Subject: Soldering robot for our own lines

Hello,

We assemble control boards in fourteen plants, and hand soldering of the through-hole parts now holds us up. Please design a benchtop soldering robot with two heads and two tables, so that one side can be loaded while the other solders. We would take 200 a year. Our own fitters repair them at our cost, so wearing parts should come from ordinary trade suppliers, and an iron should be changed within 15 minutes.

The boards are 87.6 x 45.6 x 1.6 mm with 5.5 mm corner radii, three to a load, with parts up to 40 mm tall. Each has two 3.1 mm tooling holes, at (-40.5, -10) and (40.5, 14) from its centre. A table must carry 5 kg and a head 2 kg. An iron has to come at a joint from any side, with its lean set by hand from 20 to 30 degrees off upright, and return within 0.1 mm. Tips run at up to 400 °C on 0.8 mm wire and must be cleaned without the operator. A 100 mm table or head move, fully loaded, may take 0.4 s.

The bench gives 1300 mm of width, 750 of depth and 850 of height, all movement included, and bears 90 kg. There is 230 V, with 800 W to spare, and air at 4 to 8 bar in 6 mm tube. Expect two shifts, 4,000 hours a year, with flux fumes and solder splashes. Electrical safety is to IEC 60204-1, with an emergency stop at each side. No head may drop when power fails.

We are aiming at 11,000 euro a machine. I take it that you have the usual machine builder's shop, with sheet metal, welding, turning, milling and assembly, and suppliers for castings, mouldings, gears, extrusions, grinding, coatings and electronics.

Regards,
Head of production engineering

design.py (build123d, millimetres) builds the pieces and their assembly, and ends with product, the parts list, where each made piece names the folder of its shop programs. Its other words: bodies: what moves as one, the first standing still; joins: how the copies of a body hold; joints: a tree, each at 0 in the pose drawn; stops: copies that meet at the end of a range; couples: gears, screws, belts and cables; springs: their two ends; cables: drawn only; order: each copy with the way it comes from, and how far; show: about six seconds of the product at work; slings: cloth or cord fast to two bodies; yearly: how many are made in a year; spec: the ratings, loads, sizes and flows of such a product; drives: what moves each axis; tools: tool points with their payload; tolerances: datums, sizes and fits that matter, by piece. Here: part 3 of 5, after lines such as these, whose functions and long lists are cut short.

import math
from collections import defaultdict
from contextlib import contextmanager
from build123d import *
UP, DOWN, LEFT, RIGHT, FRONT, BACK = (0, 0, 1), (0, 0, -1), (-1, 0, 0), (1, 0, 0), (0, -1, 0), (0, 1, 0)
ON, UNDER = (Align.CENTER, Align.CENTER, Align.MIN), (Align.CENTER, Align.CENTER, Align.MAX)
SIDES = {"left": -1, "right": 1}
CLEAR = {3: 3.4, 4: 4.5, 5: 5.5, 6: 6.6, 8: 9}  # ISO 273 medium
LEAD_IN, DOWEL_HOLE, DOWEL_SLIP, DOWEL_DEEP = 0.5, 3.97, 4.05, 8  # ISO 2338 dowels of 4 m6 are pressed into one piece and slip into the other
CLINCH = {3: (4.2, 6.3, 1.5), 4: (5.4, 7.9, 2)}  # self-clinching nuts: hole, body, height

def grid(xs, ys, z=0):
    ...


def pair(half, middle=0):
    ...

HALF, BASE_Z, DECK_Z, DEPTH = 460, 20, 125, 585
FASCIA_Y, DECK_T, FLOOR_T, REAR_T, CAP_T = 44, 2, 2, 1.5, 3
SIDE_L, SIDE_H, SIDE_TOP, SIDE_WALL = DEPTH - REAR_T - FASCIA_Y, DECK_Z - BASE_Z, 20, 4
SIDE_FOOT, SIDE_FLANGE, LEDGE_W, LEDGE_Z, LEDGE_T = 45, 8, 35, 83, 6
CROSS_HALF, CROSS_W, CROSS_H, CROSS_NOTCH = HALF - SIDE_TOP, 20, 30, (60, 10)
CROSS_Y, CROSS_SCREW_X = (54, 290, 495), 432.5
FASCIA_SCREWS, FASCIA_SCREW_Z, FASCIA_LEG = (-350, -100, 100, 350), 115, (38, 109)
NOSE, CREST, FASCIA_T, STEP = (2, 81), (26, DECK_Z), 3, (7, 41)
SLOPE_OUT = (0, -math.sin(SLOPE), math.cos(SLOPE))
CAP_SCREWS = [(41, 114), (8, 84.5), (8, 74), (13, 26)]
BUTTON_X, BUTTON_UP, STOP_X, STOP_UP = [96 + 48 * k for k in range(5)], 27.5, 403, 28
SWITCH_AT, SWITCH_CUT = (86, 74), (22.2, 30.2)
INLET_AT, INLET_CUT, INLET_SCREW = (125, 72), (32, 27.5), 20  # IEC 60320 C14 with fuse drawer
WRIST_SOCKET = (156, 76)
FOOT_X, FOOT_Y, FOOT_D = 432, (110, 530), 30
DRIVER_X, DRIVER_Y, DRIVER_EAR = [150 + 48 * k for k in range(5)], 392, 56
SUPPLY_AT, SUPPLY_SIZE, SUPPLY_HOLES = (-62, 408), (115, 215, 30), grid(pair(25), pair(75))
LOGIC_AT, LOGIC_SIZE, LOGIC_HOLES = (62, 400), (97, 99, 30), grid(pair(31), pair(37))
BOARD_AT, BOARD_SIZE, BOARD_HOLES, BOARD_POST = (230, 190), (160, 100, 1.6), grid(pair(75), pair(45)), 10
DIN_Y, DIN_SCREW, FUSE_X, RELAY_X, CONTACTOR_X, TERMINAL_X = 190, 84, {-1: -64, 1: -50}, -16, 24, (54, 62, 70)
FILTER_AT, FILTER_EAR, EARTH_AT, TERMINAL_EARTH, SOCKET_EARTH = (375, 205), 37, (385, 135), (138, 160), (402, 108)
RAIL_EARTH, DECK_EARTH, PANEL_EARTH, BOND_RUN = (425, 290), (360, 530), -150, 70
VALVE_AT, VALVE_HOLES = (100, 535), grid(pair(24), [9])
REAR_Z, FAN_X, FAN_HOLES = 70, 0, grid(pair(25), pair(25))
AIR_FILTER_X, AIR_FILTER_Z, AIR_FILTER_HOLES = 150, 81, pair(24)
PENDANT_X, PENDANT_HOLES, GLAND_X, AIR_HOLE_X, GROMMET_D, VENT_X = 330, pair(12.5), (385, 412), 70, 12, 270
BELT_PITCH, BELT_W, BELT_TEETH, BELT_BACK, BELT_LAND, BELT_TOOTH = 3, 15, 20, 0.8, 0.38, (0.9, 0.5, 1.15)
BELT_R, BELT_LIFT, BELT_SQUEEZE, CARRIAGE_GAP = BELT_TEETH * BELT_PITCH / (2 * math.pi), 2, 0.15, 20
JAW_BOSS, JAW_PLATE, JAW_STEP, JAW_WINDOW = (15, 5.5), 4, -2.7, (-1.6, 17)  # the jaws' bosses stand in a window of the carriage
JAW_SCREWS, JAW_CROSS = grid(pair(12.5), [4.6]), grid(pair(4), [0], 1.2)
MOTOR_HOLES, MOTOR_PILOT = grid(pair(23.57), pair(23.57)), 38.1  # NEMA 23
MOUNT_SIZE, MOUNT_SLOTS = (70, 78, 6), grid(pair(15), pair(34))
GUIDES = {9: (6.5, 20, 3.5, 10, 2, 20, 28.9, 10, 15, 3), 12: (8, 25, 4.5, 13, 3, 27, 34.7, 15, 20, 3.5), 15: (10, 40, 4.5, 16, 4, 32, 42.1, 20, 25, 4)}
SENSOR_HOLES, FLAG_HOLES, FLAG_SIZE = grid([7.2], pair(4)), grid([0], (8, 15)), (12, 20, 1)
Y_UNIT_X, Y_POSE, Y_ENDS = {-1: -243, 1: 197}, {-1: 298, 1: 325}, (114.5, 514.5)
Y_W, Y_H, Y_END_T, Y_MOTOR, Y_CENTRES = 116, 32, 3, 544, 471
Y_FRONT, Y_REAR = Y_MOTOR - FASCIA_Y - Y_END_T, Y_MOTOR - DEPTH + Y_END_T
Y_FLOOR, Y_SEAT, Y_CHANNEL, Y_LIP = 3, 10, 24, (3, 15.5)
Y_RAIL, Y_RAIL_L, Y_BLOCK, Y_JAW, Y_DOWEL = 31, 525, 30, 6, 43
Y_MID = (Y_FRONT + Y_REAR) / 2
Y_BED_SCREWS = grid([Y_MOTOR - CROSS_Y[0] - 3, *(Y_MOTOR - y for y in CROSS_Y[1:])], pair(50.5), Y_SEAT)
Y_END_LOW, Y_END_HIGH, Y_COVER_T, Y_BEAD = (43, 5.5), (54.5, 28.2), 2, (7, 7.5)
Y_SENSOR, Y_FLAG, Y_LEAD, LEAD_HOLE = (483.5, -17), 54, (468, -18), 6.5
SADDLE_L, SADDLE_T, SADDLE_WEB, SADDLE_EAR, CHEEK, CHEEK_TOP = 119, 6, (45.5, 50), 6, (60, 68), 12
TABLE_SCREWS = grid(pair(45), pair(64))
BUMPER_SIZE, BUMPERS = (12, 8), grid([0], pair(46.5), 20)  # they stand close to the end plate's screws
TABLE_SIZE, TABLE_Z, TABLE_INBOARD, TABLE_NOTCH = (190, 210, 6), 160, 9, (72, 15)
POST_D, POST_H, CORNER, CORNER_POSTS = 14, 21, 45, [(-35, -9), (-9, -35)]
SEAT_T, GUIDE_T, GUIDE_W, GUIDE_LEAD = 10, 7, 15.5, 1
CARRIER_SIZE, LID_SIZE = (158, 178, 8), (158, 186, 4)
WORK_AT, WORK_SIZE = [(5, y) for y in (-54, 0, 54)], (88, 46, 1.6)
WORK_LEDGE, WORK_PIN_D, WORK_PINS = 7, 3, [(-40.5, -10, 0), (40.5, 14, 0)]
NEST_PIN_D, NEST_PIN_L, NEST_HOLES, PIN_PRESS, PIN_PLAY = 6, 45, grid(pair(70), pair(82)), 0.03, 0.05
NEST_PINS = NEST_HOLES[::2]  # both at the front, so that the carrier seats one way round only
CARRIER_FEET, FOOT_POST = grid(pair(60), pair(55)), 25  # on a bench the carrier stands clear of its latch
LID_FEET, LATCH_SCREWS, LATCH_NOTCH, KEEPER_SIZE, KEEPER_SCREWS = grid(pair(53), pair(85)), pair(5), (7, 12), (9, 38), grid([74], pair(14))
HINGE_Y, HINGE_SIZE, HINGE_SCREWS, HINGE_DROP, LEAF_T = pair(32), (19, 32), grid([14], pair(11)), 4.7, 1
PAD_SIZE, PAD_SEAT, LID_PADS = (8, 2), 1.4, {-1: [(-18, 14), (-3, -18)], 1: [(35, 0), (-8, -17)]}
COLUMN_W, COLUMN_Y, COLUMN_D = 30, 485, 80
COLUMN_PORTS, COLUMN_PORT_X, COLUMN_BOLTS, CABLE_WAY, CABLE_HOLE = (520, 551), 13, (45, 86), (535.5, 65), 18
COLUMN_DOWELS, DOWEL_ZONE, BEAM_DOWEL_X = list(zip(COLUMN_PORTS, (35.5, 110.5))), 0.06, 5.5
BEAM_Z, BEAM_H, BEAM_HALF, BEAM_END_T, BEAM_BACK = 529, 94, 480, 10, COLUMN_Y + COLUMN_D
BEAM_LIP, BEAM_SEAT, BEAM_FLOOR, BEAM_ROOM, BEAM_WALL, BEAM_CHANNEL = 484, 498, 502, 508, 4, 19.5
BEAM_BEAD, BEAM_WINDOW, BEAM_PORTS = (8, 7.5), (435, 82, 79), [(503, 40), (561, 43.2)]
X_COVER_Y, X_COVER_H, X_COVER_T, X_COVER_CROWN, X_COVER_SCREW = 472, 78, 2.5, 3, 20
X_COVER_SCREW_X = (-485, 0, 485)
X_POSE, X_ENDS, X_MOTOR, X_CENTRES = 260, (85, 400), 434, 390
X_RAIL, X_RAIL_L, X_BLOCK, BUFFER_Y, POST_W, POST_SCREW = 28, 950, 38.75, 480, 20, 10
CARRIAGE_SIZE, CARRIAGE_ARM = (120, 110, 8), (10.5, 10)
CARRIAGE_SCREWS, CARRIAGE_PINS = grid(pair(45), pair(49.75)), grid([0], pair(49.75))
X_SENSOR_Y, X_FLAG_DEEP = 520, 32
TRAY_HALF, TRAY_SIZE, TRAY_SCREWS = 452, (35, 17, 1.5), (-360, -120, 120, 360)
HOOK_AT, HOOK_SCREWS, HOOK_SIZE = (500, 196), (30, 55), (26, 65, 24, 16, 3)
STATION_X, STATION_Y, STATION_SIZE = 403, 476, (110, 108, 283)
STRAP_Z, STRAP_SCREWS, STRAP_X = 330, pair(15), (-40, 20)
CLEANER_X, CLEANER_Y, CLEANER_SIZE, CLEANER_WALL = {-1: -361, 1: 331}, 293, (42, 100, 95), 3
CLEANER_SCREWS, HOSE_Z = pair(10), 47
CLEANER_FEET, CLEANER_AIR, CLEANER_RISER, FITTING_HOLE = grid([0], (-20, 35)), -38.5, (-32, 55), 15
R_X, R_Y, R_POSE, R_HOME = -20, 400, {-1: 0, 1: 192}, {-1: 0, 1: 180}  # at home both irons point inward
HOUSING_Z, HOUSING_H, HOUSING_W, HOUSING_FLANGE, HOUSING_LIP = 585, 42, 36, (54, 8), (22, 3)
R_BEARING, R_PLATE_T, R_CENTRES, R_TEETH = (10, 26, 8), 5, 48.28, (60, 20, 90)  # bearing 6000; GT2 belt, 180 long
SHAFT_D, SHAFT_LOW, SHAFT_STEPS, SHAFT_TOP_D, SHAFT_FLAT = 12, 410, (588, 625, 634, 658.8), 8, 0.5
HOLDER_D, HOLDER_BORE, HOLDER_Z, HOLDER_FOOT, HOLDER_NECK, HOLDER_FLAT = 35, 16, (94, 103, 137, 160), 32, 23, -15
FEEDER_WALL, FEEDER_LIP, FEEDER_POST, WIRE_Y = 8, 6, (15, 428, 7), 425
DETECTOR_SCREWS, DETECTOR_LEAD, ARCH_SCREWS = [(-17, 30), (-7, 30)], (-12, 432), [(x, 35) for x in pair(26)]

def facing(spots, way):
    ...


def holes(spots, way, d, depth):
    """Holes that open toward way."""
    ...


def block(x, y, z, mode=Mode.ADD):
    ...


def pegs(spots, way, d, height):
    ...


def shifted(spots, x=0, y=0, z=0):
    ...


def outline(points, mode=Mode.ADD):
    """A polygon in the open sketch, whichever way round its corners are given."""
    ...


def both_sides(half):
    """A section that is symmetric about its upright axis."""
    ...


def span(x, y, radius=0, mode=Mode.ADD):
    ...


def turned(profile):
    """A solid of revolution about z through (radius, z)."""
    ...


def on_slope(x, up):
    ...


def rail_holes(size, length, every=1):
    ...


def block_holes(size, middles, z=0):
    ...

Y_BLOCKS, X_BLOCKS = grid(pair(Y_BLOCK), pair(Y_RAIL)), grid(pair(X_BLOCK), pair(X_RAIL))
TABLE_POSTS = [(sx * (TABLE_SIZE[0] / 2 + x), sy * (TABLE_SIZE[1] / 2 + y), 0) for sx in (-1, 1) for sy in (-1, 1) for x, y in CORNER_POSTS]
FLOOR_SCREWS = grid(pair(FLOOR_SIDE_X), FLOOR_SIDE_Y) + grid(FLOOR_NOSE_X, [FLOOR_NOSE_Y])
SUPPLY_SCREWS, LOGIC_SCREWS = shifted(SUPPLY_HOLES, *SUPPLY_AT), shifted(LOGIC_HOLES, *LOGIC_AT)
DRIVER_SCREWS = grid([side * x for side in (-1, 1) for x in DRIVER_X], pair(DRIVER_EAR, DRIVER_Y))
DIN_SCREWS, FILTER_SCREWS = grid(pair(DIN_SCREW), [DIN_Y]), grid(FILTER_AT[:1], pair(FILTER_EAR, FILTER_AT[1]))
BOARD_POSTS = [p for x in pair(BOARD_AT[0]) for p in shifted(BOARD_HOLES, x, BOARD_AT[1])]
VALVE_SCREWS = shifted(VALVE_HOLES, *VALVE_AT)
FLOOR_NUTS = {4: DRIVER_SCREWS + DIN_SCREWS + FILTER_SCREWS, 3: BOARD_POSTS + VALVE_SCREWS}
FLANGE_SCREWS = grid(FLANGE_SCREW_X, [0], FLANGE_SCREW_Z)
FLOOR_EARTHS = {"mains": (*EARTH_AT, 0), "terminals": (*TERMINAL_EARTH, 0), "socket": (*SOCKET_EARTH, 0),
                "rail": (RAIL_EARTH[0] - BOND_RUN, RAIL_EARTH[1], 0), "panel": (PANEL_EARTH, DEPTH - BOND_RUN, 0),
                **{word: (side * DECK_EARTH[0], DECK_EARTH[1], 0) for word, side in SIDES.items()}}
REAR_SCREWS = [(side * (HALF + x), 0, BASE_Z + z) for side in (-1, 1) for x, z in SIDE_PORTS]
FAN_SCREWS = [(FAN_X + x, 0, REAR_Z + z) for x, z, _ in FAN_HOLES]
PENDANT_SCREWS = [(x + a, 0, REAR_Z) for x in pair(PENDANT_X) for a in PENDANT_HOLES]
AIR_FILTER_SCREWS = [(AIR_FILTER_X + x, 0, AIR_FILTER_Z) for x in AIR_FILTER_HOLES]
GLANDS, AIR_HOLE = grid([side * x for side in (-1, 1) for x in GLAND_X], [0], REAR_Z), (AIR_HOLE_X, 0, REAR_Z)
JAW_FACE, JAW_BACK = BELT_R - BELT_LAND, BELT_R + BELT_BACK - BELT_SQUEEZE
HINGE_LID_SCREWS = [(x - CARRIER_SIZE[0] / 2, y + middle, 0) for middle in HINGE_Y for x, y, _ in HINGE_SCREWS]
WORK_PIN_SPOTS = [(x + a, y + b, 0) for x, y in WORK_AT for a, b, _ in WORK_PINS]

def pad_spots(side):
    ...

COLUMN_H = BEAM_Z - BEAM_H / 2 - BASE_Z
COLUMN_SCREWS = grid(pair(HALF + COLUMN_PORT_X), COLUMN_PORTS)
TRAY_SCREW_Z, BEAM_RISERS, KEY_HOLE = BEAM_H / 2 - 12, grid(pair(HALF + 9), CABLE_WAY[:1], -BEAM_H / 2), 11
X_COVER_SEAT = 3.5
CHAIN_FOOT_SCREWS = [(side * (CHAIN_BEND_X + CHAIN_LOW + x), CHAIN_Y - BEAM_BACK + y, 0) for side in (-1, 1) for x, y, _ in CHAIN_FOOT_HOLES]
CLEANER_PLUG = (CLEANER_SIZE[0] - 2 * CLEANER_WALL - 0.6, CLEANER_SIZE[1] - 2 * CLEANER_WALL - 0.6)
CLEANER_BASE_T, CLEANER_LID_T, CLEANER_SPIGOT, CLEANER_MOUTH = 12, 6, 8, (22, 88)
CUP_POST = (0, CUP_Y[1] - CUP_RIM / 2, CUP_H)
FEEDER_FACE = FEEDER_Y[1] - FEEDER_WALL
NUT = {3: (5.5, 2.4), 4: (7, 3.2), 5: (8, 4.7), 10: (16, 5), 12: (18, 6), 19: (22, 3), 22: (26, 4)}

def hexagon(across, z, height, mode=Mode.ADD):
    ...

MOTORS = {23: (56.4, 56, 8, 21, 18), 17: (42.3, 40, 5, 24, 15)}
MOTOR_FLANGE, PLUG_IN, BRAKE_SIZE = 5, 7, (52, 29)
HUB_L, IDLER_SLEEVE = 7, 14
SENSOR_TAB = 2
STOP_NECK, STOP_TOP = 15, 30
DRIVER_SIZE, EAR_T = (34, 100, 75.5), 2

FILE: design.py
def make_stepper_driver():
    w, l, h = DRIVER_SIZE
    with BuildPart() as driver:
        block(pair(w / 2), pair(l / 2), (0, h))
        block(pair(w / 2), pair(DRIVER_EAR + 4.5), (0, EAR_T))
        with Locations((-w / 2, 0, h / 2 + 4)), GridLocations(0, 9, 1, 10):  # cooling fins
            Box(16, 6, h - 4, mode=Mode.SUBTRACT)
        for y in pair(22):
            block((2, 12), pair(16, y), (h, h + 9))  # plugs: signals at the front, supply and motor at the rear
        holes(grid([0], pair(DRIVER_EAR), EAR_T), UP, CLEAR[4], EAR_T)
    return driver.part


def make_power_supply(size, spots, m):
    w, l, h = size
    with BuildPart() as supply:
        block(pair(w / 2), pair(l / 2), (0, h))
        block(pair(w / 2 - 2), (-l / 2, 14 - l / 2), (16, h), Mode.SUBTRACT)  # terminal row
        with Locations((0, 7, h)), GridLocations(9, 0, int(w // 9) - 1, 1):
            Box(3, l - 34, 4, mode=Mode.SUBTRACT)
        holes(spots, DOWN, m, 5)
    return supply.part


def din_section(grow=0):
    """EN 60715 top-hat rail, 35 x 7.5."""
    half = [(13.5 + grow, 0), (13.5 + grow, 6.5), (17.5 + grow, 6.5), (17.5 + grow, 7.5)]
    with BuildSketch(Plane.YZ) as section:
        outline(both_sides(half if grow else [*half, (12.5, 7.5), (12.5, 1)]))
    return section.sketch


def make_din_rail():
    with BuildPart() as rail:
        extrude(din_section(), DIN_SCREW + 8, both=True)
        holes(grid(pair(DIN_SCREW), [0], 1), UP, CLEAR[4], 1)
    return rail.part


def make_rail_unit(size):
    """A relay, contactor or terminal that clips on the DIN rail."""
    w, l, step, h = size
    with BuildPart() as unit:
        with BuildSketch(Plane.YZ):
            outline(both_sides([(l / 2, 4), (l / 2, step), (l / 4, step), (l / 4, h)]))
        extrude(amount=w / 2, both=True)
        extrude(din_section(0.01), w, both=True, mode=Mode.SUBTRACT)
    return unit.part


def make_wrist_socket():
    with BuildPart() as socket:
        turned([(0, -12), (3, -12), (3, 0), (5.5, 0), (5.5, 5), (4.5, 6), (0, 6)])
        holes([(0, 0, 6)], UP, 4, 16)
    return socket.part


def make_mains_filter():
    with BuildPart() as can:
        with BuildSketch():
            RectangleRounded(44, 60, 4)
        extrude(amount=30)
        block(pair(7), pair(FILTER_EAR + 5), (0, EAR_T))
        holes(grid([0], pair(FILTER_EAR), EAR_T), UP, CLEAR[4], EAR_T)
        for x, y, _ in grid(pair(14), pair(34)):
            block(pair(3.15, x), pair(4, y), (19.6, 20.4))
    return can.part


RING_TERMINAL = (0.8, 17, 2.2)  # thickness, reach, height of the wire


def make_ring_terminal():
    t, reach, wire = RING_TERMINAL
    with BuildPart() as terminal:
        pegs([(0, 0, 0)], UP, 8, t)
        block((-9, 0), pair(2), (0, t))
        block((-reach, -8), pair(wire), (0, 2 * wire))
        holes([(0, 0, t)], UP, 4.3, t)
    return terminal.part


VALVE_H, VALVE_PORTS = 18, (-14, 0, 14)


def make_air_valve():
    with BuildPart() as valve:
        block(pair(30), pair(13.5), (0, VALVE_H))
        for side in (-1, 1):
            block((side * 30, side * 62), pair(11), (0, VALVE_H + 4))  # coils
        pegs([(x, -4, VALVE_H) for x in VALVE_PORTS], UP, 12, 14)
        holes([(x, -4, VALVE_H + 14) for x in VALVE_PORTS], UP, 6, 20)
        holes(shifted(VALVE_HOLES, z=VALVE_H), UP, 3.3, VALVE_H)
    return valve.part


def make_air_filter():
    with BuildPart() as unit:
        block(pair(30), (0, EAR_T), pair(7))
        block(pair(18), (EAR_T, 38), (-18, 8))
        pegs([(0, 20, -18)], DOWN, 28, 46)
        pegs([(0, 20, -64)], DOWN, 9, 8)
        pegs([(0, 20, 8)], UP, 26, 32)  # the regulator's knob
        pegs([(0, 38, -5)], BACK, 26, 12)  # gauge
        for side in (-1, 1):
            pegs([(side * 18, 26, -11)], (side, 0, 0), 12, 14)
            holes([(side * 32, 26, -11)], (side, 0, 0), 6, 20)
        holes([(x, EAR_T, 0) for x in AIR_FILTER_HOLES], BACK, CLEAR[3], EAR_T)
    return unit.part


FITTING_H = 19


def make_air_fitting():
    with BuildPart() as fitting:
        turned([(0, -4), (2.5, -4), (2.5, 0), (5.9, 0), (5.9, 16.5), (4.5, 16.5), (4.5, FITTING_H), (0, FITTING_H)])
        hexagon(12, 0, 4)
        holes([(0, 0, FITTING_H)], UP, 6, FITTING_H - 2)
        holes([(0, 0, FITTING_H)], UP, 2.5, FITTING_H + 4)
    return fitting.part


FAN_T = 25


def make_fan():
    with BuildPart() as fan:
        with BuildSketch():
            RectangleRounded(60, 60, 4)
            Circle(28.5, mode=Mode.SUBTRACT)
            Circle(13)
        extrude(amount=FAN_T)
        with PolarLocations(20, 4):
            Box(19, 2.5, 3, align=ON)
        with Locations((0, 0, 14)), PolarLocations(19, 7):
            Box(16, 18, 1, rotation=(45, 0, 0))
        holes(FAN_HOLES, DOWN, 4.3, FAN_T)
    return fan.part


def make_pendant_socket():
    with BuildPart() as socket:
        with BuildSketch():
            RectangleRounded(31, 12.5, 1)
        extrude(amount=1)
        with BuildSketch() as shell:
            Trapezoid(17.5, 8.4, 80)
            fillet(shell.vertices(), 2.4)
        extrude(amount=7)
        block(pair(9), pair(4.8), (-8, 0))
        holes(grid(PENDANT_HOLES, [0], 1), UP, 3.2, 1)
    return socket.part


def make_grommet(hole, t):
    r = hole / 2
    with BuildPart() as grommet:
        turned([(r - 2, -t - 1.5), (r + 1.5, -t - 1.5), (r + 1.5, -t), (r, -t), (r, 0), (r + 1.5, 0), (r + 1.5, 1.5), (r - 2, 1.5)])
    return grommet.part


def make_cable_bush(hole, length):
    r = hole / 2 + 0.04
    with BuildPart() as bush:
        turned([(r - 1.1, -length), (r - 0.4, -length), (r, 0.8 - length), (r, 0), (r + 0.8, 0), (r + 0.8, 0.8), (r - 1.1, 0.8)])
    return bush.part


def make_cable_gland():
    with BuildPart() as gland:
        turned([(3.1, -8), (6, -8), (6, 5.5), (8.35, 5.5), (8.35, 16), (6, 22), (3.1, 22)])
        hexagon(15, 0, 3.5)
        holes([(0, 0, 22)], UP, 6.2, 30)
    return gland.part


def make_clinch_nut(m):
    hole, body, height = CLINCH[m]
    with BuildPart() as nut:
        turned([(m / 2, -0.9), (hole / 2, -0.9), (hole / 2, 0), (body / 2, 0), (body / 2, height), (m / 2, height)])
    return nut.part


# ================================ Bought: soldering equipment ================================
PANEL_T, DISPLAY, KEYS, ROCKER = 2, (0, 220, 50, 30), grid(pair(19.5) + (0,), [183]), (27, 103)
IRON_SOCKET, STATION_CORD = (28, 255), (0, 40)


def make_station_case():
    """The front is at y = 0."""
    w, d, h = STATION_SIZE
    with BuildPart() as case:
        with BuildSketch(Plane.XZ):
            span(pair(w / 2), (0, h), 3)
        extrude(amount=-d)
        block(pair(w / 2 - 2), (0, PANEL_T), (2, h - 2), Mode.SUBTRACT)
        with Locations(*[(0, d, 90 + 8 * k) for k in range(10)]):  # vents
            Box(60, 2, 3, mode=Mode.SUBTRACT)
        pegs([(x, d, IRON_SOCKET[1]) for x in pair(IRON_SOCKET[0])] + [(STATION_CORD[0], d, STATION_CORD[1])], BACK, 16, 12)
        holes([(x, d, STRAP_Z - DECK_Z + z) for x in pair(HALF + STRAP_X[0] - STATION_X) for z in STRAP_SCREWS], BACK, 4, 8)
    return case.part


def make_station_panel():
    w, _, h = STATION_SIZE
    x, z, wide, high = DISPLAY
    with BuildPart() as panel:
        block(pair(w / 2 - 2), (0, PANEL_T), (2, h - 2))
        block(pair(wide / 2, x), (0, 1), pair(high / 2, z), Mode.SUBTRACT)
    return panel.part


def make_station_display():
    x, z, wide, high = DISPLAY
    with BuildPart() as glass:
        block(pair(wide / 2, x), (0.4, 1), pair(high / 2, z))
    return glass.part


def make_station_rocker():
    with BuildPart() as rocker:
        with BuildSketch(Plane.YZ):
            outline([(0, -11), (0, 11), (-6, 10), (-3, 0), (-3, -10)])
        extrude(amount=7.5, both=True)
    return rocker.part


TIP_L, IRON_NUT, IRON_L = 26, (46, 57), 173


def make_iron_tip():
    with BuildPart() as tip:
        turned([(0, 0), (0.5, 0), (3.5, 15), (3.5, TIP_L), (0, TIP_L)])
    return tip.part


def make_soldering_iron():
    low, high = IRON_NUT
    foot, top, r = HOLDER_Z[0], HOLDER_Z[3], HOLDER_BORE / 2
    with BuildPart() as iron:
        turned([(0, TIP_L), (5, TIP_L), (6, TIP_L + 2), (6, low - 2), (9.5, low), (9.5, high), (7, high), (7, foot), (r, foot), (r, top), (7.5, top), (7.5, IRON_L - 1), (6.5, IRON_L), (0, IRON_L)])
        with Locations((0, 0, low - 2)), PolarLocations(9.7, 30):
            Cylinder(0.6, high - low + 2, align=ON, mode=Mode.SUBTRACT)
        hexagon(16, high, 6)
        hexagon(17, foot, -6)
    return iron.part


NEEDLE_END = 68


def make_feed_needle():
    with BuildPart() as needle:
        turned([(0, 3), (0.7, 3), (0.7, 22), (2, 25), (2.5, 35), (2.5, NEEDLE_END), (0, NEEDLE_END)])
        hexagon(6, 25, 10)
        holes([(0, 0, NEEDLE_END)], UP, 1, NEEDLE_END)
    return needle.part


DETECTOR_DEEP, OUTLET_L = 20, 18


def make_jam_detector():
    """The wire runs along z through the origin; the back lies on the feeder's wall."""
    back = FEEDER_FACE - WIRE_Y
    with BuildPart() as detector:
        block((-21, 2.5), (back - DETECTOR_DEEP, back), pair(8))
        holes([(0, 0, 8)], UP, 1.6, 16)
        holes([(x, back, 0) for x, _ in DETECTOR_SCREWS], BACK, CLEAR[3], DETECTOR_DEEP)
    return detector.part


def make_wire_outlet():
    with BuildPart() as outlet:
        turned([(0, -21), (1.2, -21), (2, -15), (2, -FEEDER_LIP), (3, -FEEDER_LIP), (3, 0), (3, OUTLET_L), (0, OUTLET_L)])
        hexagon(8, 0, 6)
        holes([(0, 0, OUTLET_L)], UP, 1.4, 40)
    return outlet.part


HOSE_LOOP, HOSE_BASE, HOSE_D, HOSE_BORE = (-51, 29, 40), 8, 14, 5


def hose_line():
    """The hose's ball joints (y, z) from its base on the cleaner's front."""
    y, z, r = HOSE_LOOP
    loop = [(y + r * math.cos(math.radians(a)), z + r * math.sin(math.radians(a))) for a in range(-65, -300, -18)]
    return [(-HOSE_BASE, 0), (-HOSE_BASE - 13, -2), *loop, (-21, 61), (-9, 57.5)]


def hose_link(start, end):
    way = Vector(0, *end) - Vector(0, *start)
    return Location(Plane((0, *start), z_dir=way)), way.length


def make_air_hose():
    line = hose_line()
    links = [hose_link(a, b) for a, b in zip(line, line[1:])]
    with BuildPart() as hose:
        for k, (at, length) in enumerate(links):
            with Locations(at):
                Cylinder(HOSE_D / 2 - 2.5, length, align=ON)
                if k:
                    Sphere(HOSE_D / 2)
        for at, length in links:
            with Locations(at * Pos(0, 0, -1)):
                Cylinder(HOSE_BORE / 2, length + 2, align=ON, mode=Mode.SUBTRACT)
        block(pair(HOSE_D), (-HOSE_BASE, 0), pair(HOSE_D), Mode.SUBTRACT)
    return hose.part


def make_hose_base():
    with BuildPart() as base:
        hexagon(14, 0, HOSE_BASE)
        pegs([(0, 0, 0)], DOWN, 8, 8)
        holes([(0, 0, HOSE_BASE)], UP, HOSE_BORE, HOSE_BASE + 8)
    return base.part


def make_hose_nozzle():
    with BuildPart() as nozzle:
        turned([(HOSE_BORE / 2, 0), (6, 0), (6, 5), (2.2, 18), (1.2, 18)])
    return nozzle.part


LATCH_T = 2


def make_lid_latch():
    """A toggle latch, shut: the base is on x = 0, its hook reaches over the keeper in the lid's notch."""
    top = CARRIER_SIZE[2] / 2
    with BuildPart() as latch:
        block((0, LATCH_T), pair(9), (-12, 3.8))
        with BuildSketch(Plane.XZ):
            outline([(LATCH_T, -12), (5, -22), (7, -22), (7, top - 2), (3, top + 1.2), (-4, top + 1.2), (-4, top), (2.5, top), (5.5, top - 2.5), (5.5, -5), (LATCH_T, -5)])
        extrude(amount=2, both=True)
        block((5, 7), pair(9), (-22, -7))
        holes([(LATCH_T, y, 0) for y in LATCH_SCREWS], RIGHT, CLEAR[3], LATCH_T)
    return latch.part


def make_latch_keeper():
    w, l = KEEPER_SIZE
    with BuildPart() as keeper:
        with BuildSketch():
            span((CARRIER_SIZE[0] / 2 - w, CARRIER_SIZE[0] / 2), pair(l / 2), 2)
        extrude(amount=-LEAF_T)
        holes(KEEPER_SCREWS, UP, CLEAR[3], LEAF_T)
    return keeper.part


def make_lid_hinge():
    """Shut, about the carrier's upper edge: one leaf lies under the lid, the other on the carrier's side."""
    (reach, l), t, knuckle = HINGE_SIZE, LEAF_T, (-2.2, 0.6)
    with BuildPart() as hinge:
        with BuildSketch(Plane.XZ):
            span((knuckle[0], reach), (-t, 0))
            span((-t, 0), (-CARRIER_SIZE[2], 0))
            with Locations(knuckle):
                Circle(2)
        extrude(amount=l / 2, both=True)
        holes(HINGE_SCREWS, UP, CLEAR[3], t)
        holes([(0, y, -HINGE_DROP) for _, y, _ in HINGE_SCREWS], RIGHT, CLEAR[3], t)
    return hinge.part


# ================================ The work ================================
def make_work_board():
    w, l, t = WORK_SIZE
    with BuildPart() as board:
        with BuildSketch():
            RectangleRounded(w - 0.4, l - 0.4, 5.5)
        extrude(amount=-t)
        holes(WORK_PINS, UP, WORK_PIN_D + 0.1, t)  # tooling holes
    return board.part


def make_work_part(w, l, h):
    with BuildPart() as part:
        with BuildSketch():
            RectangleRounded(w, l, 0.8)
        extrude(amount=h)
    return part.part


# ================================ Where the pieces go, in the order of assembly ================================
PLACES, BODIES = defaultdict(list), defaultdict(list, frame=[])
JOINS, JOINTS, STOPS, COUPLES, DRIVES, SPRINGS, SLINGS, TOOLS, FLOWS = ([] for _ in range(9))
GROUPS, BENCHES, EARTHS = [], [[]], {}
LOCKED, WASHER_T = ", thread lock", 0.9


def rounded(vector):
    return [round(v, 4) + 0.0 for v in vector]


def frame(origin=(0, 0, 0), x=RIGHT, z=UP):
    return Location(Plane(origin, x, z))


def at_each(spots):
    return [Pos(*spot) for spot in spots]


@contextmanager
def aside(name):
    """What is fitted within is built on a bench of its own, as a group."""
    BENCHES.append([])
    yield ["@" + name]
    GROUPS.append({"group": name, "steps": BENCHES.pop()})


def join(kind, one, *others):
    JOINS.extend([one, other, kind] for other in others)


class Site:
    """A frame of the machine, with the body that pieces fitted there belong to."""

    def __init__(self, body, at=Location()):
        self.body, self.at = body, at

    def on(self, at=Location(), body=None):
        return Site(body or self.body, self.at * at)

    def point(self, *p):
        return rounded((self.at * Pos(*p)).position)

    def way(self, v):
        return rounded((self.at * Pos(*v)).position - self.at.position)

    def place(self, name, *places):
        copies = []
        for at in places or [Location()]:
            PLACES[name].append(self.at * at)
            copies.append(f"{name}-{len(PLACES[name])}")
        BODIES[self.body] += copies
        return copies

    def put(self, copies, *moves):
        """moves: (way, travel), from the place outward."""
        step = {"put": copies}
        if len(moves) == 1:
            step |= {"from": self.way(moves[0][0]), "travel": moves[0][1]}
        elif moves:
            step["path"] = [self.way([travel * v for v in way]) for way, travel in moves]
        BENCHES[-1].append(step)
        return copies

    def fit(self, name, way, travel, *places):
        return self.put(self.place(name, *places), *([(way, travel)] if way else []))

    def screws(self, name, spots, way, *moves):
        """Their heads bear at the spots and face that way."""
        return self.put(self.place(name, *facing(spots, way)), (way, int(name.removesuffix(LOCKED).split("x")[-1]) + 15), *moves)

    def joint(self, name, kind, moves, at=(0, 0, 0), axis=UP, **words):
        JOINTS.append({"name": name, "type": kind, "on": self.body, "moves": moves, "at": self.point(*at), "axis": self.way(axis), **words})


def stop(joint, at, *between):
    STOPS.append({"joint": joint, "at": at, "between": list(between)})


def wind(site, name, at):
    belt = site.place(name, at)
    BENCHES[-1].append({"put": belt, "in_place": "wound"})  # an endless belt, laid over its pulleys and tensioned by shifting the motor
    return belt[0]


def stepper(site, nema, rotor, plug=0, kind="Motor"):
    """The site lies on the motor's face."""
    unit = site.place(f"{kind} {nema}", Rot(0, 0, plug)) + site.on(body=rotor).place(f"{kind} shaft {nema}")
    site.put(unit)
    site.joint(rotor, "hinge", rotor)
    return unit


def key_on(site, name, shaft_d, m, length, flat=SHAFT_FLAT):
    """A pulley or roller, held by a set screw on its shaft's flat."""
    wheel = site.fit(name, UP, 40)
    site.screws(f"Set screw M{m}x{length}" + LOCKED, [(shaft_d / 2 - flat + length, 0, HUB_L / 2)], RIGHT)
    return wheel[0]


def guides(site, name, size, length, blocks, screw, every=1):
    """A rail along x with its blocks, each given as (body, x). They are pushed aside for the screws under them."""
    riders = [site.on(body=body).place(f"Guide block {size}", Pos(x, 0, 0))[0] for body, x in blocks]
    site.put(site.place(name) + riders, (UP, 60))
    (height, _, sink), reach = GUIDES[size][:3], GUIDES[size][6] / 2 + 3
    steps = defaultdict(list)
    for hole in rail_holes(size, length, every):
        steps[next(push for push in sorted(range(-70, 71, 5), key=abs) if all(abs(x + push - hole) > reach for _, x in blocks))].append(hole)
    for push, spots in steps.items():
        site.screws(screw, grid(spots, [0], height - sink), UP)
        if push:
            BENCHES[-1][-1]["aside"] = dict.fromkeys(riders, site.way((push, 0, 0)))


def bushes(site, host, hole, spots, way):
    join("press", host, *site.fit(f"Cable bush {hole}", way, 15, *facing(spots, way)))


def clinch_nuts(site, sheet, m, spots, way):
    join("press", sheet, *site.fit(f"Clinch nut M{m}", way, 10, *facing(spots, way)))  # in painted sheet they go in before the coat


def dowels(site, host, spots, way, name="Dowel 4x12"):
    """They are pressed to the floors of blind holes that open at the spots."""
    join("press", host, *site.fit(name, way, 20, *[at * Pos(0, 0, -DOWEL_DEEP) for at in facing(spots, way)]))


def earth_point(name, site, sheet=None, t=0):
    """A ring terminal on a bare face, its wire toward -x: on a stud that is pressed into a sheet t thick, or else under a screw."""
    EARTHS[name] = site
    if sheet:
        join("press", sheet, *site.fit("Earth stud", DOWN, 12, Pos(0, 0, -t)))
    site.fit("Earth terminal", UP, 15)
    site.fit("Spring washer", UP, 15, Pos(0, 0, RING_TERMINAL[0]))
    top = (0, 0, RING_TERMINAL[0] + WASHER_T)
    site.fit("Nut M4", UP, 15, Pos(*top)) if sheet else site.screws("Cap screw M4x8", [top], UP)


def last(name):
    return f"{name}-{len(PLACES[name])}"


def home_sensor(site, screw):
    site.fit("Home sensor", UP, 40)
    site.screws(screw, shifted(SENSOR_HOLES, z=SENSOR_TAB), UP)


def home_flag(site, name, screw):
    site.fit(name, DOWN, 40)
    site.screws(screw, shifted(FLAG_HOLES, z=-FLAG_SIZE[2]), DOWN)


def belt_jaws(site):
    """They are drawn tight on the belt before the carriage is lowered over them. The site lies on its underside."""
    jaw = site.put(site.place("Toothed belt clamp"), (FRONT, 2), (UP, 30))
    site.put(site.place("Plain belt clamp"), (BACK, 1), (UP, 30))
    site.put(site.place("Button screw M3x12" + LOCKED, *facing(shifted(JAW_CROSS, y=JAW_BACK + JAW_PLATE), BACK)), (BACK, 13), (UP, 30))
    return jaw[0]


PULLEY_Z = BELT_LIFT - 1.5 - HUB_L


def belt_drive(site, axis, wall, centres, plated=True, kind="Motor"):
    """Motor, pulley and idler of a slide: the site lies on the floor that the belt runs over, wall thick, with x toward the idler."""
    face = -wall - plated * MOUNT_SIZE[2]
    rotor, idler = f"{axis} rotor", f"{axis} idler"
    with aside(f"{axis} motor") as group:
        motor = stepper(site.on(Pos(0, 0, face)), 23, rotor, kind=kind)
        pulley = key_on(site.on(Pos(0, 0, PULLEY_Z), rotor), "Pulley HTD 3M", MOTORS[23][2], 4, 5)
        if plated:
            site.fit("Motor plate", UP, 50, Pos(0, 0, face))
            site.screws("Cap screw M5x10", shifted(MOTOR_HOLES, z=face - MOTOR_FLANGE), DOWN, (DOWN, 40))
    site.put(group, (DOWN, 100))
    if plated:
        site.screws("Cap screw M4x12", shifted(MOUNT_SLOTS, z=face), DOWN, (DOWN, 40))
    else:
        site.screws("Cap screw M5x20", shifted(MOTOR_HOLES, z=face - MOTOR_FLANGE), DOWN, (DOWN, 40))
        site.fit("Nut M5", UP, 30, *at_each(MOTOR_HOLES))
    far = site.on(Pos(centres, 0, 0))
    unit = far.put(far.on(body=idler).place("Idler HTD 3M") + far.place("Idler sleeve"), (UP, 50))
    far.joint(idler, "hinge", idler)
    far.screws(("Cap screw M5x20" if wall > 5 else "Cap screw M5x25") + LOCKED, [(0, 0, IDLER_SLEEVE)], UP)
    if wall <= 5:
        far.fit("Nut M5", DOWN, 30, *facing([(0, 0, -wall)], DOWN))
    belt = wind(site, f"{axis[0]} belt", Pos(0, 0, BELT_LIFT))
    COUPLES.append({"follows": idler, "drive": rotor, "between": [unit[0], pulley], "belt": belt})
    return motor, pulley, belt


def belted(axis, drive, jaw, sense, speed, **words):
    """sense: 1 where the rotor turns right-handed about its shaft as the slide advances."""
    motor, pulley, belt = drive
    COUPLES.append({"follows": f"{axis} rotor", "drive": axis, "ratio": sense * 360 / (BELT_TEETH * BELT_PITCH), "between": [pulley, jaw], "belt": belt})
    DRIVES.append({"joint": axis, "by": motor, "rated": 60, "peak": 120, "speed": speed, **words})


BASE = Site("frame")
FLOOR = BASE.on(Pos(0, 0, BASE_Z))

FLOOR_UNDER = BASE_Z - FLOOR_T


def outward(side):
    return side, 0, 0


def flipped(side, x, y, z):
    """A frame whose x points outboard, turned about y."""
    return frame((side * x, y, z), outward(side), (0, 0, side))


def swung(side, x, y, z):
    """A frame whose x points outboard, turned about z."""
    return frame((side * x, y, z), outward(side))


def build_frame():
    with aside("floor") as floor:
        sheet, = FLOOR.fit("Floor", None, 0)
        for m, spots in FLOOR_NUTS.items():
            clinch_nuts(FLOOR, sheet, m, shifted(spots, z=-FLOOR_T), DOWN)
        clinch_nuts(BASE, sheet, 4, shifted(FLANGE_SCREWS, y=DEPTH - REAR_T - FLOOR_T), FRONT)
        for name, away in (("mains", RIGHT), ("terminals", BACK), ("socket", FRONT), ("rail", LEFT), ("panel", FRONT), ("left", LEFT), ("right", RIGHT)):
            earth_point(f"floor {name}", FLOOR.on(frame(FLOOR_EARTHS[name], away)), sheet, FLOOR_T)
    FLOOR.put(floor)
    for word, side in SIDES.items():
        BASE.fit(f"Side rail {word}", UP, 120, Pos(side * HALF, FASCIA_Y, BASE_Z))
    BASE.fit("Front rail", UP, 120)
    BASE.screws("Button screw M4x8", shifted(FLOOR_SCREWS, z=FLOOR_UNDER), DOWN)
    BASE.fit("Foot", DOWN, 40, *facing(grid(pair(FOOT_X), FOOT_Y, BASE_Z), DOWN))
    earth_point("rail", FLOOR.on(Pos(*RAIL_EARTH, SIDE_FLANGE)))
    for word, side in SIDES.items():
        with aside(f"{word} column") as pinned:
            post, = BASE.fit(f"Column {word}", None, 0, Pos(side * HALF, COLUMN_Y, BASE_Z))
            dowels(BASE, post, [(side * HALF, y, z) for y, z in COLUMN_DOWELS], outward(-side))
            dowels(BASE, post, [(side * (HALF + BEAM_DOWEL_X), COLUMN_PORTS[0], BASE_Z + COLUMN_H)], UP)
        BASE.put(pinned, (outward(side), 50))
        BASE.screws("Cap screw M8x20", [(side * (HALF - SIDE_WALL), y, z) for y in COLUMN_PORTS for z in COLUMN_BOLTS], outward(-side), (outward(-side), 20), (UP, 110))
        join("press", last(f"Side rail {word}"), *BASE.fit("Long cable bush", outward(-side), 15, *facing([(side * (HALF - SIDE_WALL), *CABLE_WAY)], outward(-side))))
        hook = BASE.on(swung(side, HALF + COLUMN_W, *HOOK_AT))
        hook.fit("Pendant hook", RIGHT, 40)
        hook.screws("Button screw M4x8", [(HOOK_SIZE[4], 0, z) for z in HOOK_SCREWS], RIGHT)


def build_electrics():
    FLOOR.fit("Motor supply", UP, 130, Pos(*SUPPLY_AT))
    FLOOR.fit("Logic supply", UP, 130, Pos(*LOGIC_AT))
    FLOOR.screws("Button screw M4x6", shifted(SUPPLY_SCREWS, z=-FLOOR_T), DOWN)
    FLOOR.screws("Button screw M3x4", shifted(LOGIC_SCREWS, z=-FLOOR_T), DOWN)  # a longer screw could reach live parts
    FLOOR.fit("Stepper driver", UP, 130, *[Pos(side * x, DRIVER_Y) for side in (-1, 1) for x in DRIVER_X])
    FLOOR.fit("Mains filter", UP, 130, Pos(*FILTER_AT))
    FLOOR.screws("Cap screw M4x6", shifted(DRIVER_SCREWS + FILTER_SCREWS, z=EAR_T), UP)
    rail = FLOOR.fit("DIN rail", UP, 130, Pos(0, DIN_Y))
    FLOOR.screws("Button screw M4x6", shifted(DIN_SCREWS, z=1), UP)
    for name, xs in (("Fuse terminal", FUSE_X.values()), ("Safety relay", [RELAY_X]), ("Contactor", [CONTACTOR_X]), ("Mains terminal", TERMINAL_X)):
        for x in xs:
            join("clamp", *FLOOR.put(FLOOR.place(name, Pos(x, DIN_Y)), (RIGHT, DIN_SCREW + 28 - x), (UP, 130)), *rail)
    FLOOR.fit("Board standoff", UP, 130, *at_each(BOARD_POSTS))
    FLOOR.fit("Motion board", UP, 130, *at_each(grid(pair(BOARD_AT[0]), BOARD_AT[1:], BOARD_POST)))
    FLOOR.screws("Button screw M3x6", shifted(BOARD_POSTS, z=BOARD_POST + BOARD_SIZE[2]), UP)
    FLOOR.fit("Air valve", UP, 130, Pos(*VALVE_AT))
    FLOOR.screws("Cap screw M3x25", shifted(VALVE_SCREWS, z=VALVE_H), UP)
    join("snap", *BASE.fit("Mains switch", RIGHT, 50, frame((HALF, *SWITCH_AT), BACK, RIGHT)), "Side rail right-1")
    inlet = BASE.on(frame((HALF, *INLET_AT), BACK, RIGHT))
    inlet.fit("Mains inlet", UP, 50)
    inlet.screws("Button screw M3x8", grid([0], pair(INLET_SCREW), 3), UP)
    BASE.fit("Wrist strap socket", RIGHT, 30, *facing([(HALF, *WRIST_SOCKET)], RIGHT))


def on_fascia(spots, depth=0):
    return [frame(on_slope(x, up), RIGHT, SLOPE_OUT) * Pos(0, 0, -depth) for x, up in spots]


BUTTONS = [(side * x, BUTTON_UP) for side in (-1, 1) for x in BUTTON_X]
STOP_BUTTONS = [(x, STOP_UP) for x in pair(STOP_X)]
CROSS_TOP = DECK_Z - DECK_T


def close_base():
    inward = [-v for v in SLOPE_OUT]
    BASE.fit("Front cross member", UP, 60, Pos(0, CROSS_Y[0], CROSS_TOP))
    BASE.fit("Cross member", UP, 60, *at_each(grid([0], CROSS_Y[1:], CROSS_TOP)))
    BASE.screws("Cap screw M5x20", grid(pair(CROSS_SCREW_X), CROSS_Y, CROSS_TOP - 6), UP)
    for name, y in zip(("Cross member-1", "Cross member-2"), CROSS_Y[1:]):
        dowels(BASE, name, [(x + Y_DOWEL, y, CROSS_TOP) for x in Y_UNIT_X.values()], UP, "Dowel 4x16")
    with aside("fascia") as fascia:
        BASE.fit("Fascia", None, 0)
        BASE.fit("Push button", SLOPE_OUT, 50, *on_fascia(BUTTONS))
        BASE.fit("Button nut", inward, 50, *on_fascia(BUTTONS, FASCIA_T + NUT[19][1]))
        for at in on_fascia(STOP_BUTTONS):
            site = BASE.on(at)
            site.put(site.place("Emergency stop") + site.place("Emergency stop head") + site.place("Emergency stop cap", Pos(0, 0, STOP_TOP - 2)), (UP, 60))
        BASE.fit("Stop nut", inward, 50, *on_fascia(STOP_BUTTONS, FASCIA_T + NUT[22][1]))
    BASE.put(fascia, (FRONT, 70))
    for k, at in enumerate(on_fascia(STOP_BUTTONS), 1):
        join("clamp", *BASE.put(BASE.place("Stop contacts", at), (inward, 20), (BACK, 30), (UP, 110)), f"Emergency stop-{k}")
    BASE.screws("Cap screw M5x25", [(x, CROSS_Y[0] + CROSS_W / 2, FASCIA_SCREW_Z) for x in FASCIA_SCREWS], BACK)
    for side in (-1, 1):
        BASE.fit("Fascia cap", outward(side), 30, Pos(side * (HALF + CAP_T / 2) - CAP_T / 2, 0, 0))
        BASE.screws("Button screw M3x10", [(side * (HALF + CAP_T), y, z) for y, z in CAP_SCREWS], outward(side))
    rear = BASE.on(Pos(0, DEPTH, 0))
    with aside("rear panel") as panel:
        sheet = rear.fit("Rear panel", None, 0)
        rear.fit("Fan", FRONT, 40, frame((FAN_X, -REAR_T, REAR_Z), RIGHT, FRONT))
        rear.screws("Button screw M4x30", FAN_SCREWS, BACK)
        rear.fit("Nut M4", FRONT, 20, *facing(shifted(FAN_SCREWS, y=-REAR_T - FAN_T), FRONT))
        rear.fit("Pendant socket", BACK, 30, *[frame((x, 0, REAR_Z), RIGHT, BACK) for x in pair(PENDANT_X)])
        rear.fit("Filter regulator", BACK, 30, Pos(AIR_FILTER_X, 0, AIR_FILTER_Z))
        rear.screws("Button screw M3x6", shifted(PENDANT_SCREWS, y=1), BACK)
        rear.screws("Button screw M3x8", shifted(AIR_FILTER_SCREWS, y=EAR_T), BACK)
        rear.fit("Nut M3", FRONT, 20, *[frame(spot, UP, FRONT) for spot in shifted(PENDANT_SCREWS + AIR_FILTER_SCREWS, y=-REAR_T)])
        join("snap", *sheet, *rear.fit(f"Grommet {GROMMET_D}", BACK, 20, *facing([AIR_HOLE], BACK)))
        rear.fit("Cable gland", BACK, 20, *facing(GLANDS, BACK))
        rear.fit("Gland nut", FRONT, 20, *facing(shifted(GLANDS, y=-REAR_T), FRONT))
        earth_point("panel", rear.on(frame((PANEL_EARTH, -REAR_T, REAR_Z), UP, FRONT)), *sheet, REAR_T)
    rear.put(panel, (BACK, 60))
    rear.screws("Button screw M4x10", REAR_SCREWS, BACK)
    rear.screws("Button screw M4x8", FLANGE_SCREWS, BACK)
    BASE.fit("Seam strip", UP, 20, Pos(0, FASCIA_Y + 0.25, CROSS_TOP))
    for word, side in SIDES.items():
        with aside(f"{word} deck") as decked:
            sheet, = BASE.fit(f"Deck {word}", None, 0, Pos(0, 0, DECK_Z))
            clinch_nuts(BASE, sheet, 4, shifted(CLEANER_FEET, CLEANER_X[side], CLEANER_Y, CROSS_TOP), DOWN)
            earth_point(word, BASE.on(frame((side * DECK_EARTH[0], DECK_EARTH[1], CROSS_TOP), outward(side), DOWN)), sheet, DECK_T)
        BASE.put(decked, (UP, 30))


def y_site(side):
    return BASE.on(frame((Y_UNIT_X[side], Y_MOTOR, DECK_Z), FRONT))


def build_y_unit(word, side):
    axis, body, unit = f"Y {word}", f"{word} table", y_site(side)
    pose = Y_MOTOR - Y_POSE[side]
    saddle = unit.on(Pos(pose, 0, Y_FLOOR + CARRIAGE_GAP), body)
    with aside(f"{axis} saddle") as loaded:
        slide = saddle.fit("Saddle", None, 0)
        home_flag(saddle.on(frame((Y_FLAG, Y_SENSOR[1], 0), LEFT)), "Home flag", "Button screw M3x6")
    with aside(f"{axis} unit") as group:
        bushes(unit, *unit.fit("Y bed", None, 0), LEAD_HOLE, [(*Y_LEAD, 0)], DOWN)
        for y in pair(Y_RAIL):
            guides(unit.on(Pos(Y_MID, y, Y_SEAT)), "Y rail 12", 12, Y_RAIL_L, [(body, x) for x in pair(Y_BLOCK, pose - Y_MID)], "Cap screw M3x10", 2)
        home_sensor(unit.on(Pos(*Y_SENSOR, Y_FLOOR)), "Button screw M3x5")
        drive = belt_drive(unit.on(Pos(0, 0, Y_FLOOR)), axis, Y_FLOOR, Y_CENTRES)
        jaw = belt_jaws(saddle.on(Pos(Y_JAW, 0, 0)))
    unit.put(group, (UP, 100))
    unit.screws("Cap screw M4x16", shifted(Y_BED_SCREWS, z=-4.5), UP)
    saddle.put(loaded, (UP, 50))
    saddle.screws("Cap screw M3x6", block_holes(12, Y_BLOCKS, SADDLE_T - 3), UP)
    saddle.screws("Cap screw M3x10", shifted(JAW_SCREWS, Y_JAW, z=SADDLE_T - 3), UP)
    unit.fit("Y cover", UP, 40)
    for x, way, end in ((Y_FRONT, RIGHT, Y_ENDS[0]), (Y_REAR, LEFT, Y_ENDS[1])):
        face = unit.on(frame((x, 0, 0), way))
        with aside(f"{axis} end at {end}") as ending:
            plate = face.fit("Y end plate", None, 0)
            bumpers = face.fit("Bumper", LEFT, 15, *facing(BUMPERS, RIGHT))
        join("glue", *plate, *bumpers)
        face.put(ending, (RIGHT, 20))
        face.screws("Button screw M4x10", [(Y_END_T, y, Y_END_LOW[1]) for y in pair(Y_END_LOW[0])], RIGHT)
        face.screws("Button screw M3x8", [(Y_END_T, y, Y_END_HIGH[1]) for y in pair(Y_END_HIGH[0])], RIGHT)
        stop(axis, end - Y_POSE[side], *slide, bumpers[0])
    unit.joint(axis, "slide", body, (pose, 0, Y_SEAT + 4), LEFT, range=[end - Y_POSE[side] for end in Y_ENDS])
    belted(axis, drive, jaw, 1, 600)


SEAT_Z = TABLE_SIZE[2] + POST_H
CARRIER_Z = SEAT_Z + SEAT_T
LID_Z = CARRIER_Z + CARRIER_SIZE[2]
WORK_PARTS = {-1: {"Film capacitor": [(24, 8)], "Capacitor": [(14, -14), (12, 9)], "Resistor": [(34, 8)]}, 1: {"Relay": [(-27, 0)]}}


def build_fixture(word, side):
    site = Site(f"{word} table", Pos(Y_UNIT_X[side] - side * TABLE_INBOARD, Y_POSE[side], TABLE_Z))
    plate = site.on(frame(x=outward(-side)))
    with aside(f"{word} table plate") as pinned:
        table = plate.fit("Table", None, 0)
        join("press", *table, *site.fit(f"Dowel {NEST_PIN_D}x{NEST_PIN_L}", UP, 20, *at_each(NEST_PINS)))
    site.put(pinned, (UP, 60))
    plate.screws("Cap screw M4x12", [(y - TABLE_INBOARD, x, TABLE_SIZE[2]) for x, y, _ in TABLE_SCREWS], UP)
    site.fit("Table post", UP, 40, *at_each(shifted(TABLE_POSTS, z=TABLE_SIZE[2])))
    corners = [Pos(x * TABLE_SIZE[0] / 2, y * TABLE_SIZE[1] / 2) * Rot(0, 0, 90 * k) for k, (x, y) in enumerate(((1, 1), (-1, 1), (-1, -1), (1, -1)))]
    seats = site.fit("Corner seat", UP, 30, *[Pos(0, 0, SEAT_Z) * at for at in corners])
    site.fit("Corner guide", UP, 30, *[Pos(0, 0, CARRIER_Z) * at for at in corners])
    site.screws("Cap screw M4x40", shifted(TABLE_POSTS, z=CARRIER_Z + GUIDE_T - 4), UP)
    lid, edge = site.on(Pos(0, 0, LID_Z)), CARRIER_SIZE[0] / 2
    with aside(f"{word} lid") as covered:
        sheet = lid.fit(f"Fixture lid {word}", None, 0)
        lid.fit("Nut M4", UP, 20, *at_each(shifted(LID_FEET, z=LID_SIZE[2])))
        lid.screws("Cap screw M4x12", shifted(LID_FEET, z=12), UP)
        lid.fit("Lid hinge", DOWN, 20, *at_each(grid([-edge], HINGE_Y)))
        lid.fit("Latch keeper", DOWN, 20)
        lid.screws("Button screw M3x5", shifted(HINGE_LID_SCREWS + KEEPER_SCREWS, z=-LEAF_T), DOWN)
        join("glue", *sheet, *lid.fit("Lid pad", DOWN, 10, *at_each(shifted(pad_spots(side), z=PAD_SEAT - PAD_SIZE[1]))))
    with aside(f"{word} fixture") as fixture:
        carrier = site.fit("Board carrier", None, 0, Pos(0, 0, CARRIER_Z))
        join("press", *carrier, *site.fit("Dowel 3x8", UP, 20, *at_each(shifted(WORK_PIN_SPOTS, z=CARRIER_Z))))
        site.fit("Foot post", DOWN, 20, *facing(shifted(CARRIER_FEET, z=CARRIER_Z), DOWN))
        for x, y in WORK_AT:
            work = lid.on(Pos(x, y, 0))
            board = work.fit("Work board", UP, 20)
            for name, spots in WORK_PARTS[side].items():
                join("solder", *board, *work.fit(name, UP, 30, *at_each(spots)))
        site.put(covered, (UP, 40))
        lid.screws("Button screw M3x6", [(-edge - LEAF_T, y, -HINGE_DROP) for _, y, _ in HINGE_LID_SCREWS], LEFT)
        latch = lid.on(Pos(edge, 0, -CARRIER_SIZE[2] / 2))
        latch.fit("Lid latch", RIGHT, 20)
        latch.screws("Button screw M3x8", [(LATCH_T, y, 0) for y in LATCH_SCREWS], RIGHT)
    site.put(fixture, (UP, 50))
    join("rests", *carrier, *seats)
    TOOLS.append({"on": table[0], "at": site.point(0, 0, TABLE_SIZE[2]), "payload_kg": 5})


AIR_BAR = 2.5  # the regulator's setting; the jointed hoses bear 3


def build_cleaner(word, side):
    site = BASE.on(Pos(CLEANER_X[side], CLEANER_Y, DECK_Z))
    play = (CLEANER_SIZE[1] - 2 * CLEANER_WALL - CLEANER_PLUG[1]) / 2
    fitting = site.on(frame((0, CLEANER_AIR, 0), BACK, DOWN))
    with aside(f"{word} cleaner base") as fitted:
        base = site.fit("Cleaner base", None, 0)
        fitting.fit("Air fitting", UP, 20)
    site.put(fitted, (UP, 40))
    site.screws("Cap screw M4x12", shifted(CLEANER_FEET, z=CLEANER_BASE_T - 4.5), UP)
    box, front = site.on(Pos(0, play, 0)), -CLEANER_SIZE[1] / 2
    box.fit("Cleaner box", UP, 70)
    box.screws("Button screw M4x10", [(x, front, CLEANER_BASE_T / 2) for x in CLEANER_SCREWS], FRONT)
    hose = box.on(Pos(0, front, HOSE_Z))
    nozzle = hose_link(*hose_line()[-2:])
    hose.put(hose.place("Hose base", frame(z=FRONT)) + hose.place("Air hose") + hose.place("Hose nozzle", nozzle[0] * Pos(0, 0, nozzle[1])), (FRONT, 40))
    FLOWS.append({"of": "air", "bar": AIR_BAR, "in": fitting.point(0, 0, 5), "out": hose.on(nozzle[0]).point(0, 0, nozzle[1] + 15), "bore": 2})
    with aside(f"{word} dross cup") as handled:
        cup = site.fit("Dross cup", None, 0, Pos(0, 0, CLEANER_BASE_T))
        site.fit("Foot post", UP, 20, Pos(0, 0, CLEANER_BASE_T) * Pos(CUP_POST))
    site.put(handled, (UP, 100))
    join("rests", *cup, *base)
    box.fit("Cleaner lid", UP, 30, Pos(0, play, CLEANER_SIZE[2]))
    box.screws("Thumb screw M3x8", [(0, -front, CLEANER_SIZE[2] - CLEANER_SPIGOT / 2)], BACK)


def x_site(side):
    return BASE.on(frame((side * X_MOTOR, BEAM_FLOOR, BEAM_Z), outward(-side), FRONT))


BEAM = BASE.on(Pos(0, 0, BEAM_Z))
BEAM_TOP = BEAM_Z + BEAM_H / 2
BUFFER_L = {"Buffer": X_ENDS[0] - (CARRIAGE_SIZE[0] + POST_W) / 2, "Long buffer": BEAM_HALF - X_ENDS[1] - CARRIAGE_SIZE[0] / 2}


def build_bridge():
    with aside("beam") as beam:
        BEAM.fit("Beam", None, 0)
        for side, (x, y, z) in zip((-1, 1), BEAM_RISERS):
            join("press", "Beam-1", *BEAM.put(BEAM.place(f"Cable bush {CABLE_HOLE}", Pos(x, y, z + BEAM_WALL)), (UP, 6), (outward(side), 30)))
        for z in pair(X_RAIL):
            blocks = [(f"{word} head", x) for word, side in SIDES.items() for x in pair(X_BLOCK, side * X_POSE)]
            guides(BEAM.on(frame((0, BEAM_SEAT, z), RIGHT, FRONT)), "X rail 15", 15, X_RAIL_L, blocks, "Cap screw M3x12", 2)
        post = BEAM.on(Pos(0, X_COVER_Y, 0))
        with aside("centre post") as buffered:
            post.fit("Centre post", None, 0)
            inner = {side: BEAM.fit("Buffer", outward(side), 20, *facing([(side * POST_W / 2, BUFFER_Y, 0)], outward(side))) for side in (-1, 1)}
        post.put(buffered, (FRONT, 50))
        post.screws("Cap screw M4x25", [(0, 10, z) for z in pair(POST_SCREW)], FRONT)
        for word, side in SIDES.items():
            axis, body, site = f"X {word}", f"{word} head", x_site(side)
            drive = belt_drive(site, axis, BEAM_ROOM - BEAM_FLOOR, X_CENTRES)
            carriage = site.on(Pos(X_MOTOR - X_POSE, 0, CARRIAGE_GAP), body)
            jaw = belt_jaws(carriage)
            with aside(f"{axis} carriage") as loaded:
                slide = carriage.fit("X carriage", None, 0)
                join("press", *slide, *carriage.fit("Dowel 4x16", UP, 20, Pos(0, -side * CARRIAGE_PINS[1][1], CARRIAGE_SIZE[2] + 2)))
            carriage.put(loaded, (UP, 50))
            carriage.screws("Cap screw M3x8", block_holes(15, X_BLOCKS, CARRIAGE_SIZE[2] - 3.5), UP)
            carriage.screws("Cap screw M3x12", shifted(JAW_SCREWS, z=CARRIAGE_SIZE[2] - 3.5), UP)
            with aside(f"{axis} end") as ending:
                BEAM.fit("Beam end plate", None, 0, Pos(side * (BEAM_HALF + BEAM_END_T / 2) - BEAM_END_T / 2, 0, 0))
                outer = BEAM.fit("Long buffer", outward(-side), 20, *facing([(side * BEAM_HALF, BUFFER_Y, 0)], outward(-side)))
            BEAM.put(ending, (outward(side), 40))
            BEAM.screws("Button screw M4x16", [(side * (BEAM_HALF + BEAM_END_T), y, a) for y, z in BEAM_PORTS for a in pair(z)], outward(side))
            home_sensor(BASE.on(swung(side, X_ENDS[1], X_SENSOR_Y, BEAM_TOP)), "Button screw M3x6")
            travel = [side * (end - X_POSE) for end in X_ENDS]
            BASE.joint(axis, "slide", body, (side * X_POSE, BEAM_SEAT - 5, BEAM_Z), RIGHT, range=sorted(travel))
            for at, buffer in zip(travel, (inner[side], outer)):
                stop(axis, at, *slide, *buffer)
            belted(axis, drive, jaw, side, 600)
    BEAM.put(beam, (UP, 40))
    BEAM.screws("Cap screw M6x20", shifted(COLUMN_SCREWS, z=BEAM_WALL - BEAM_H / 2), UP, (UP, 80))
    bushes(BEAM, "Beam-1", KEY_HOLE, shifted(COLUMN_SCREWS[::2], z=BEAM_H / 2), UP)
    BEAM.put(BEAM.place("Beam cover", Pos(0, X_COVER_Y, 0)), (FRONT, 40))
    BEAM.screws("Cap screw M4x10", [(x, X_COVER_Y - X_COVER_SEAT, z) for x in X_COVER_SCREW_X for z in pair(X_COVER_SCREW)], FRONT)
    tray = BASE.on(Pos(0, BEAM_BACK, BEAM_TOP))
    with aside("chain tray") as clinched:
        clinch_nuts(tray, *tray.fit("Chain tray", None, 0), 3, shifted(CHAIN_FOOT_SCREWS, z=-TRAY_SIZE[2]), DOWN)
    tray.put(clinched, (BACK, 40))
    BEAM.screws("Button screw M3x6", [(x, BEAM_BACK + TRAY_SIZE[2], TRAY_SCREW_Z) for x in TRAY_SCREWS], BACK)


def head_site(word, body="head"):
    return Site(f"{word} {body}", Pos(SIDES[word] * X_POSE, 0, 0))


def r_site(word, body="spindle"):
    return head_site(word, body).on(Pos(R_X, R_Y, 0) * Rot(0, 0, R_POSE[SIDES[word]]))


HOUSING_END = HOUSING_Z + HOUSING_H
R_PULLEY_Z = SHAFT_STEPS[2]
R_MOTOR_AT = (R_CENTRES, 0, HOUSING_END)
STOP_SPACER, STOP_SLEEVE, FLAG_SPACER, PLAIN_WASHER = (5.3, 10, 27), (9.8, 18, 27), (8.2, 12, 8), (4.3, 9, 0.8)
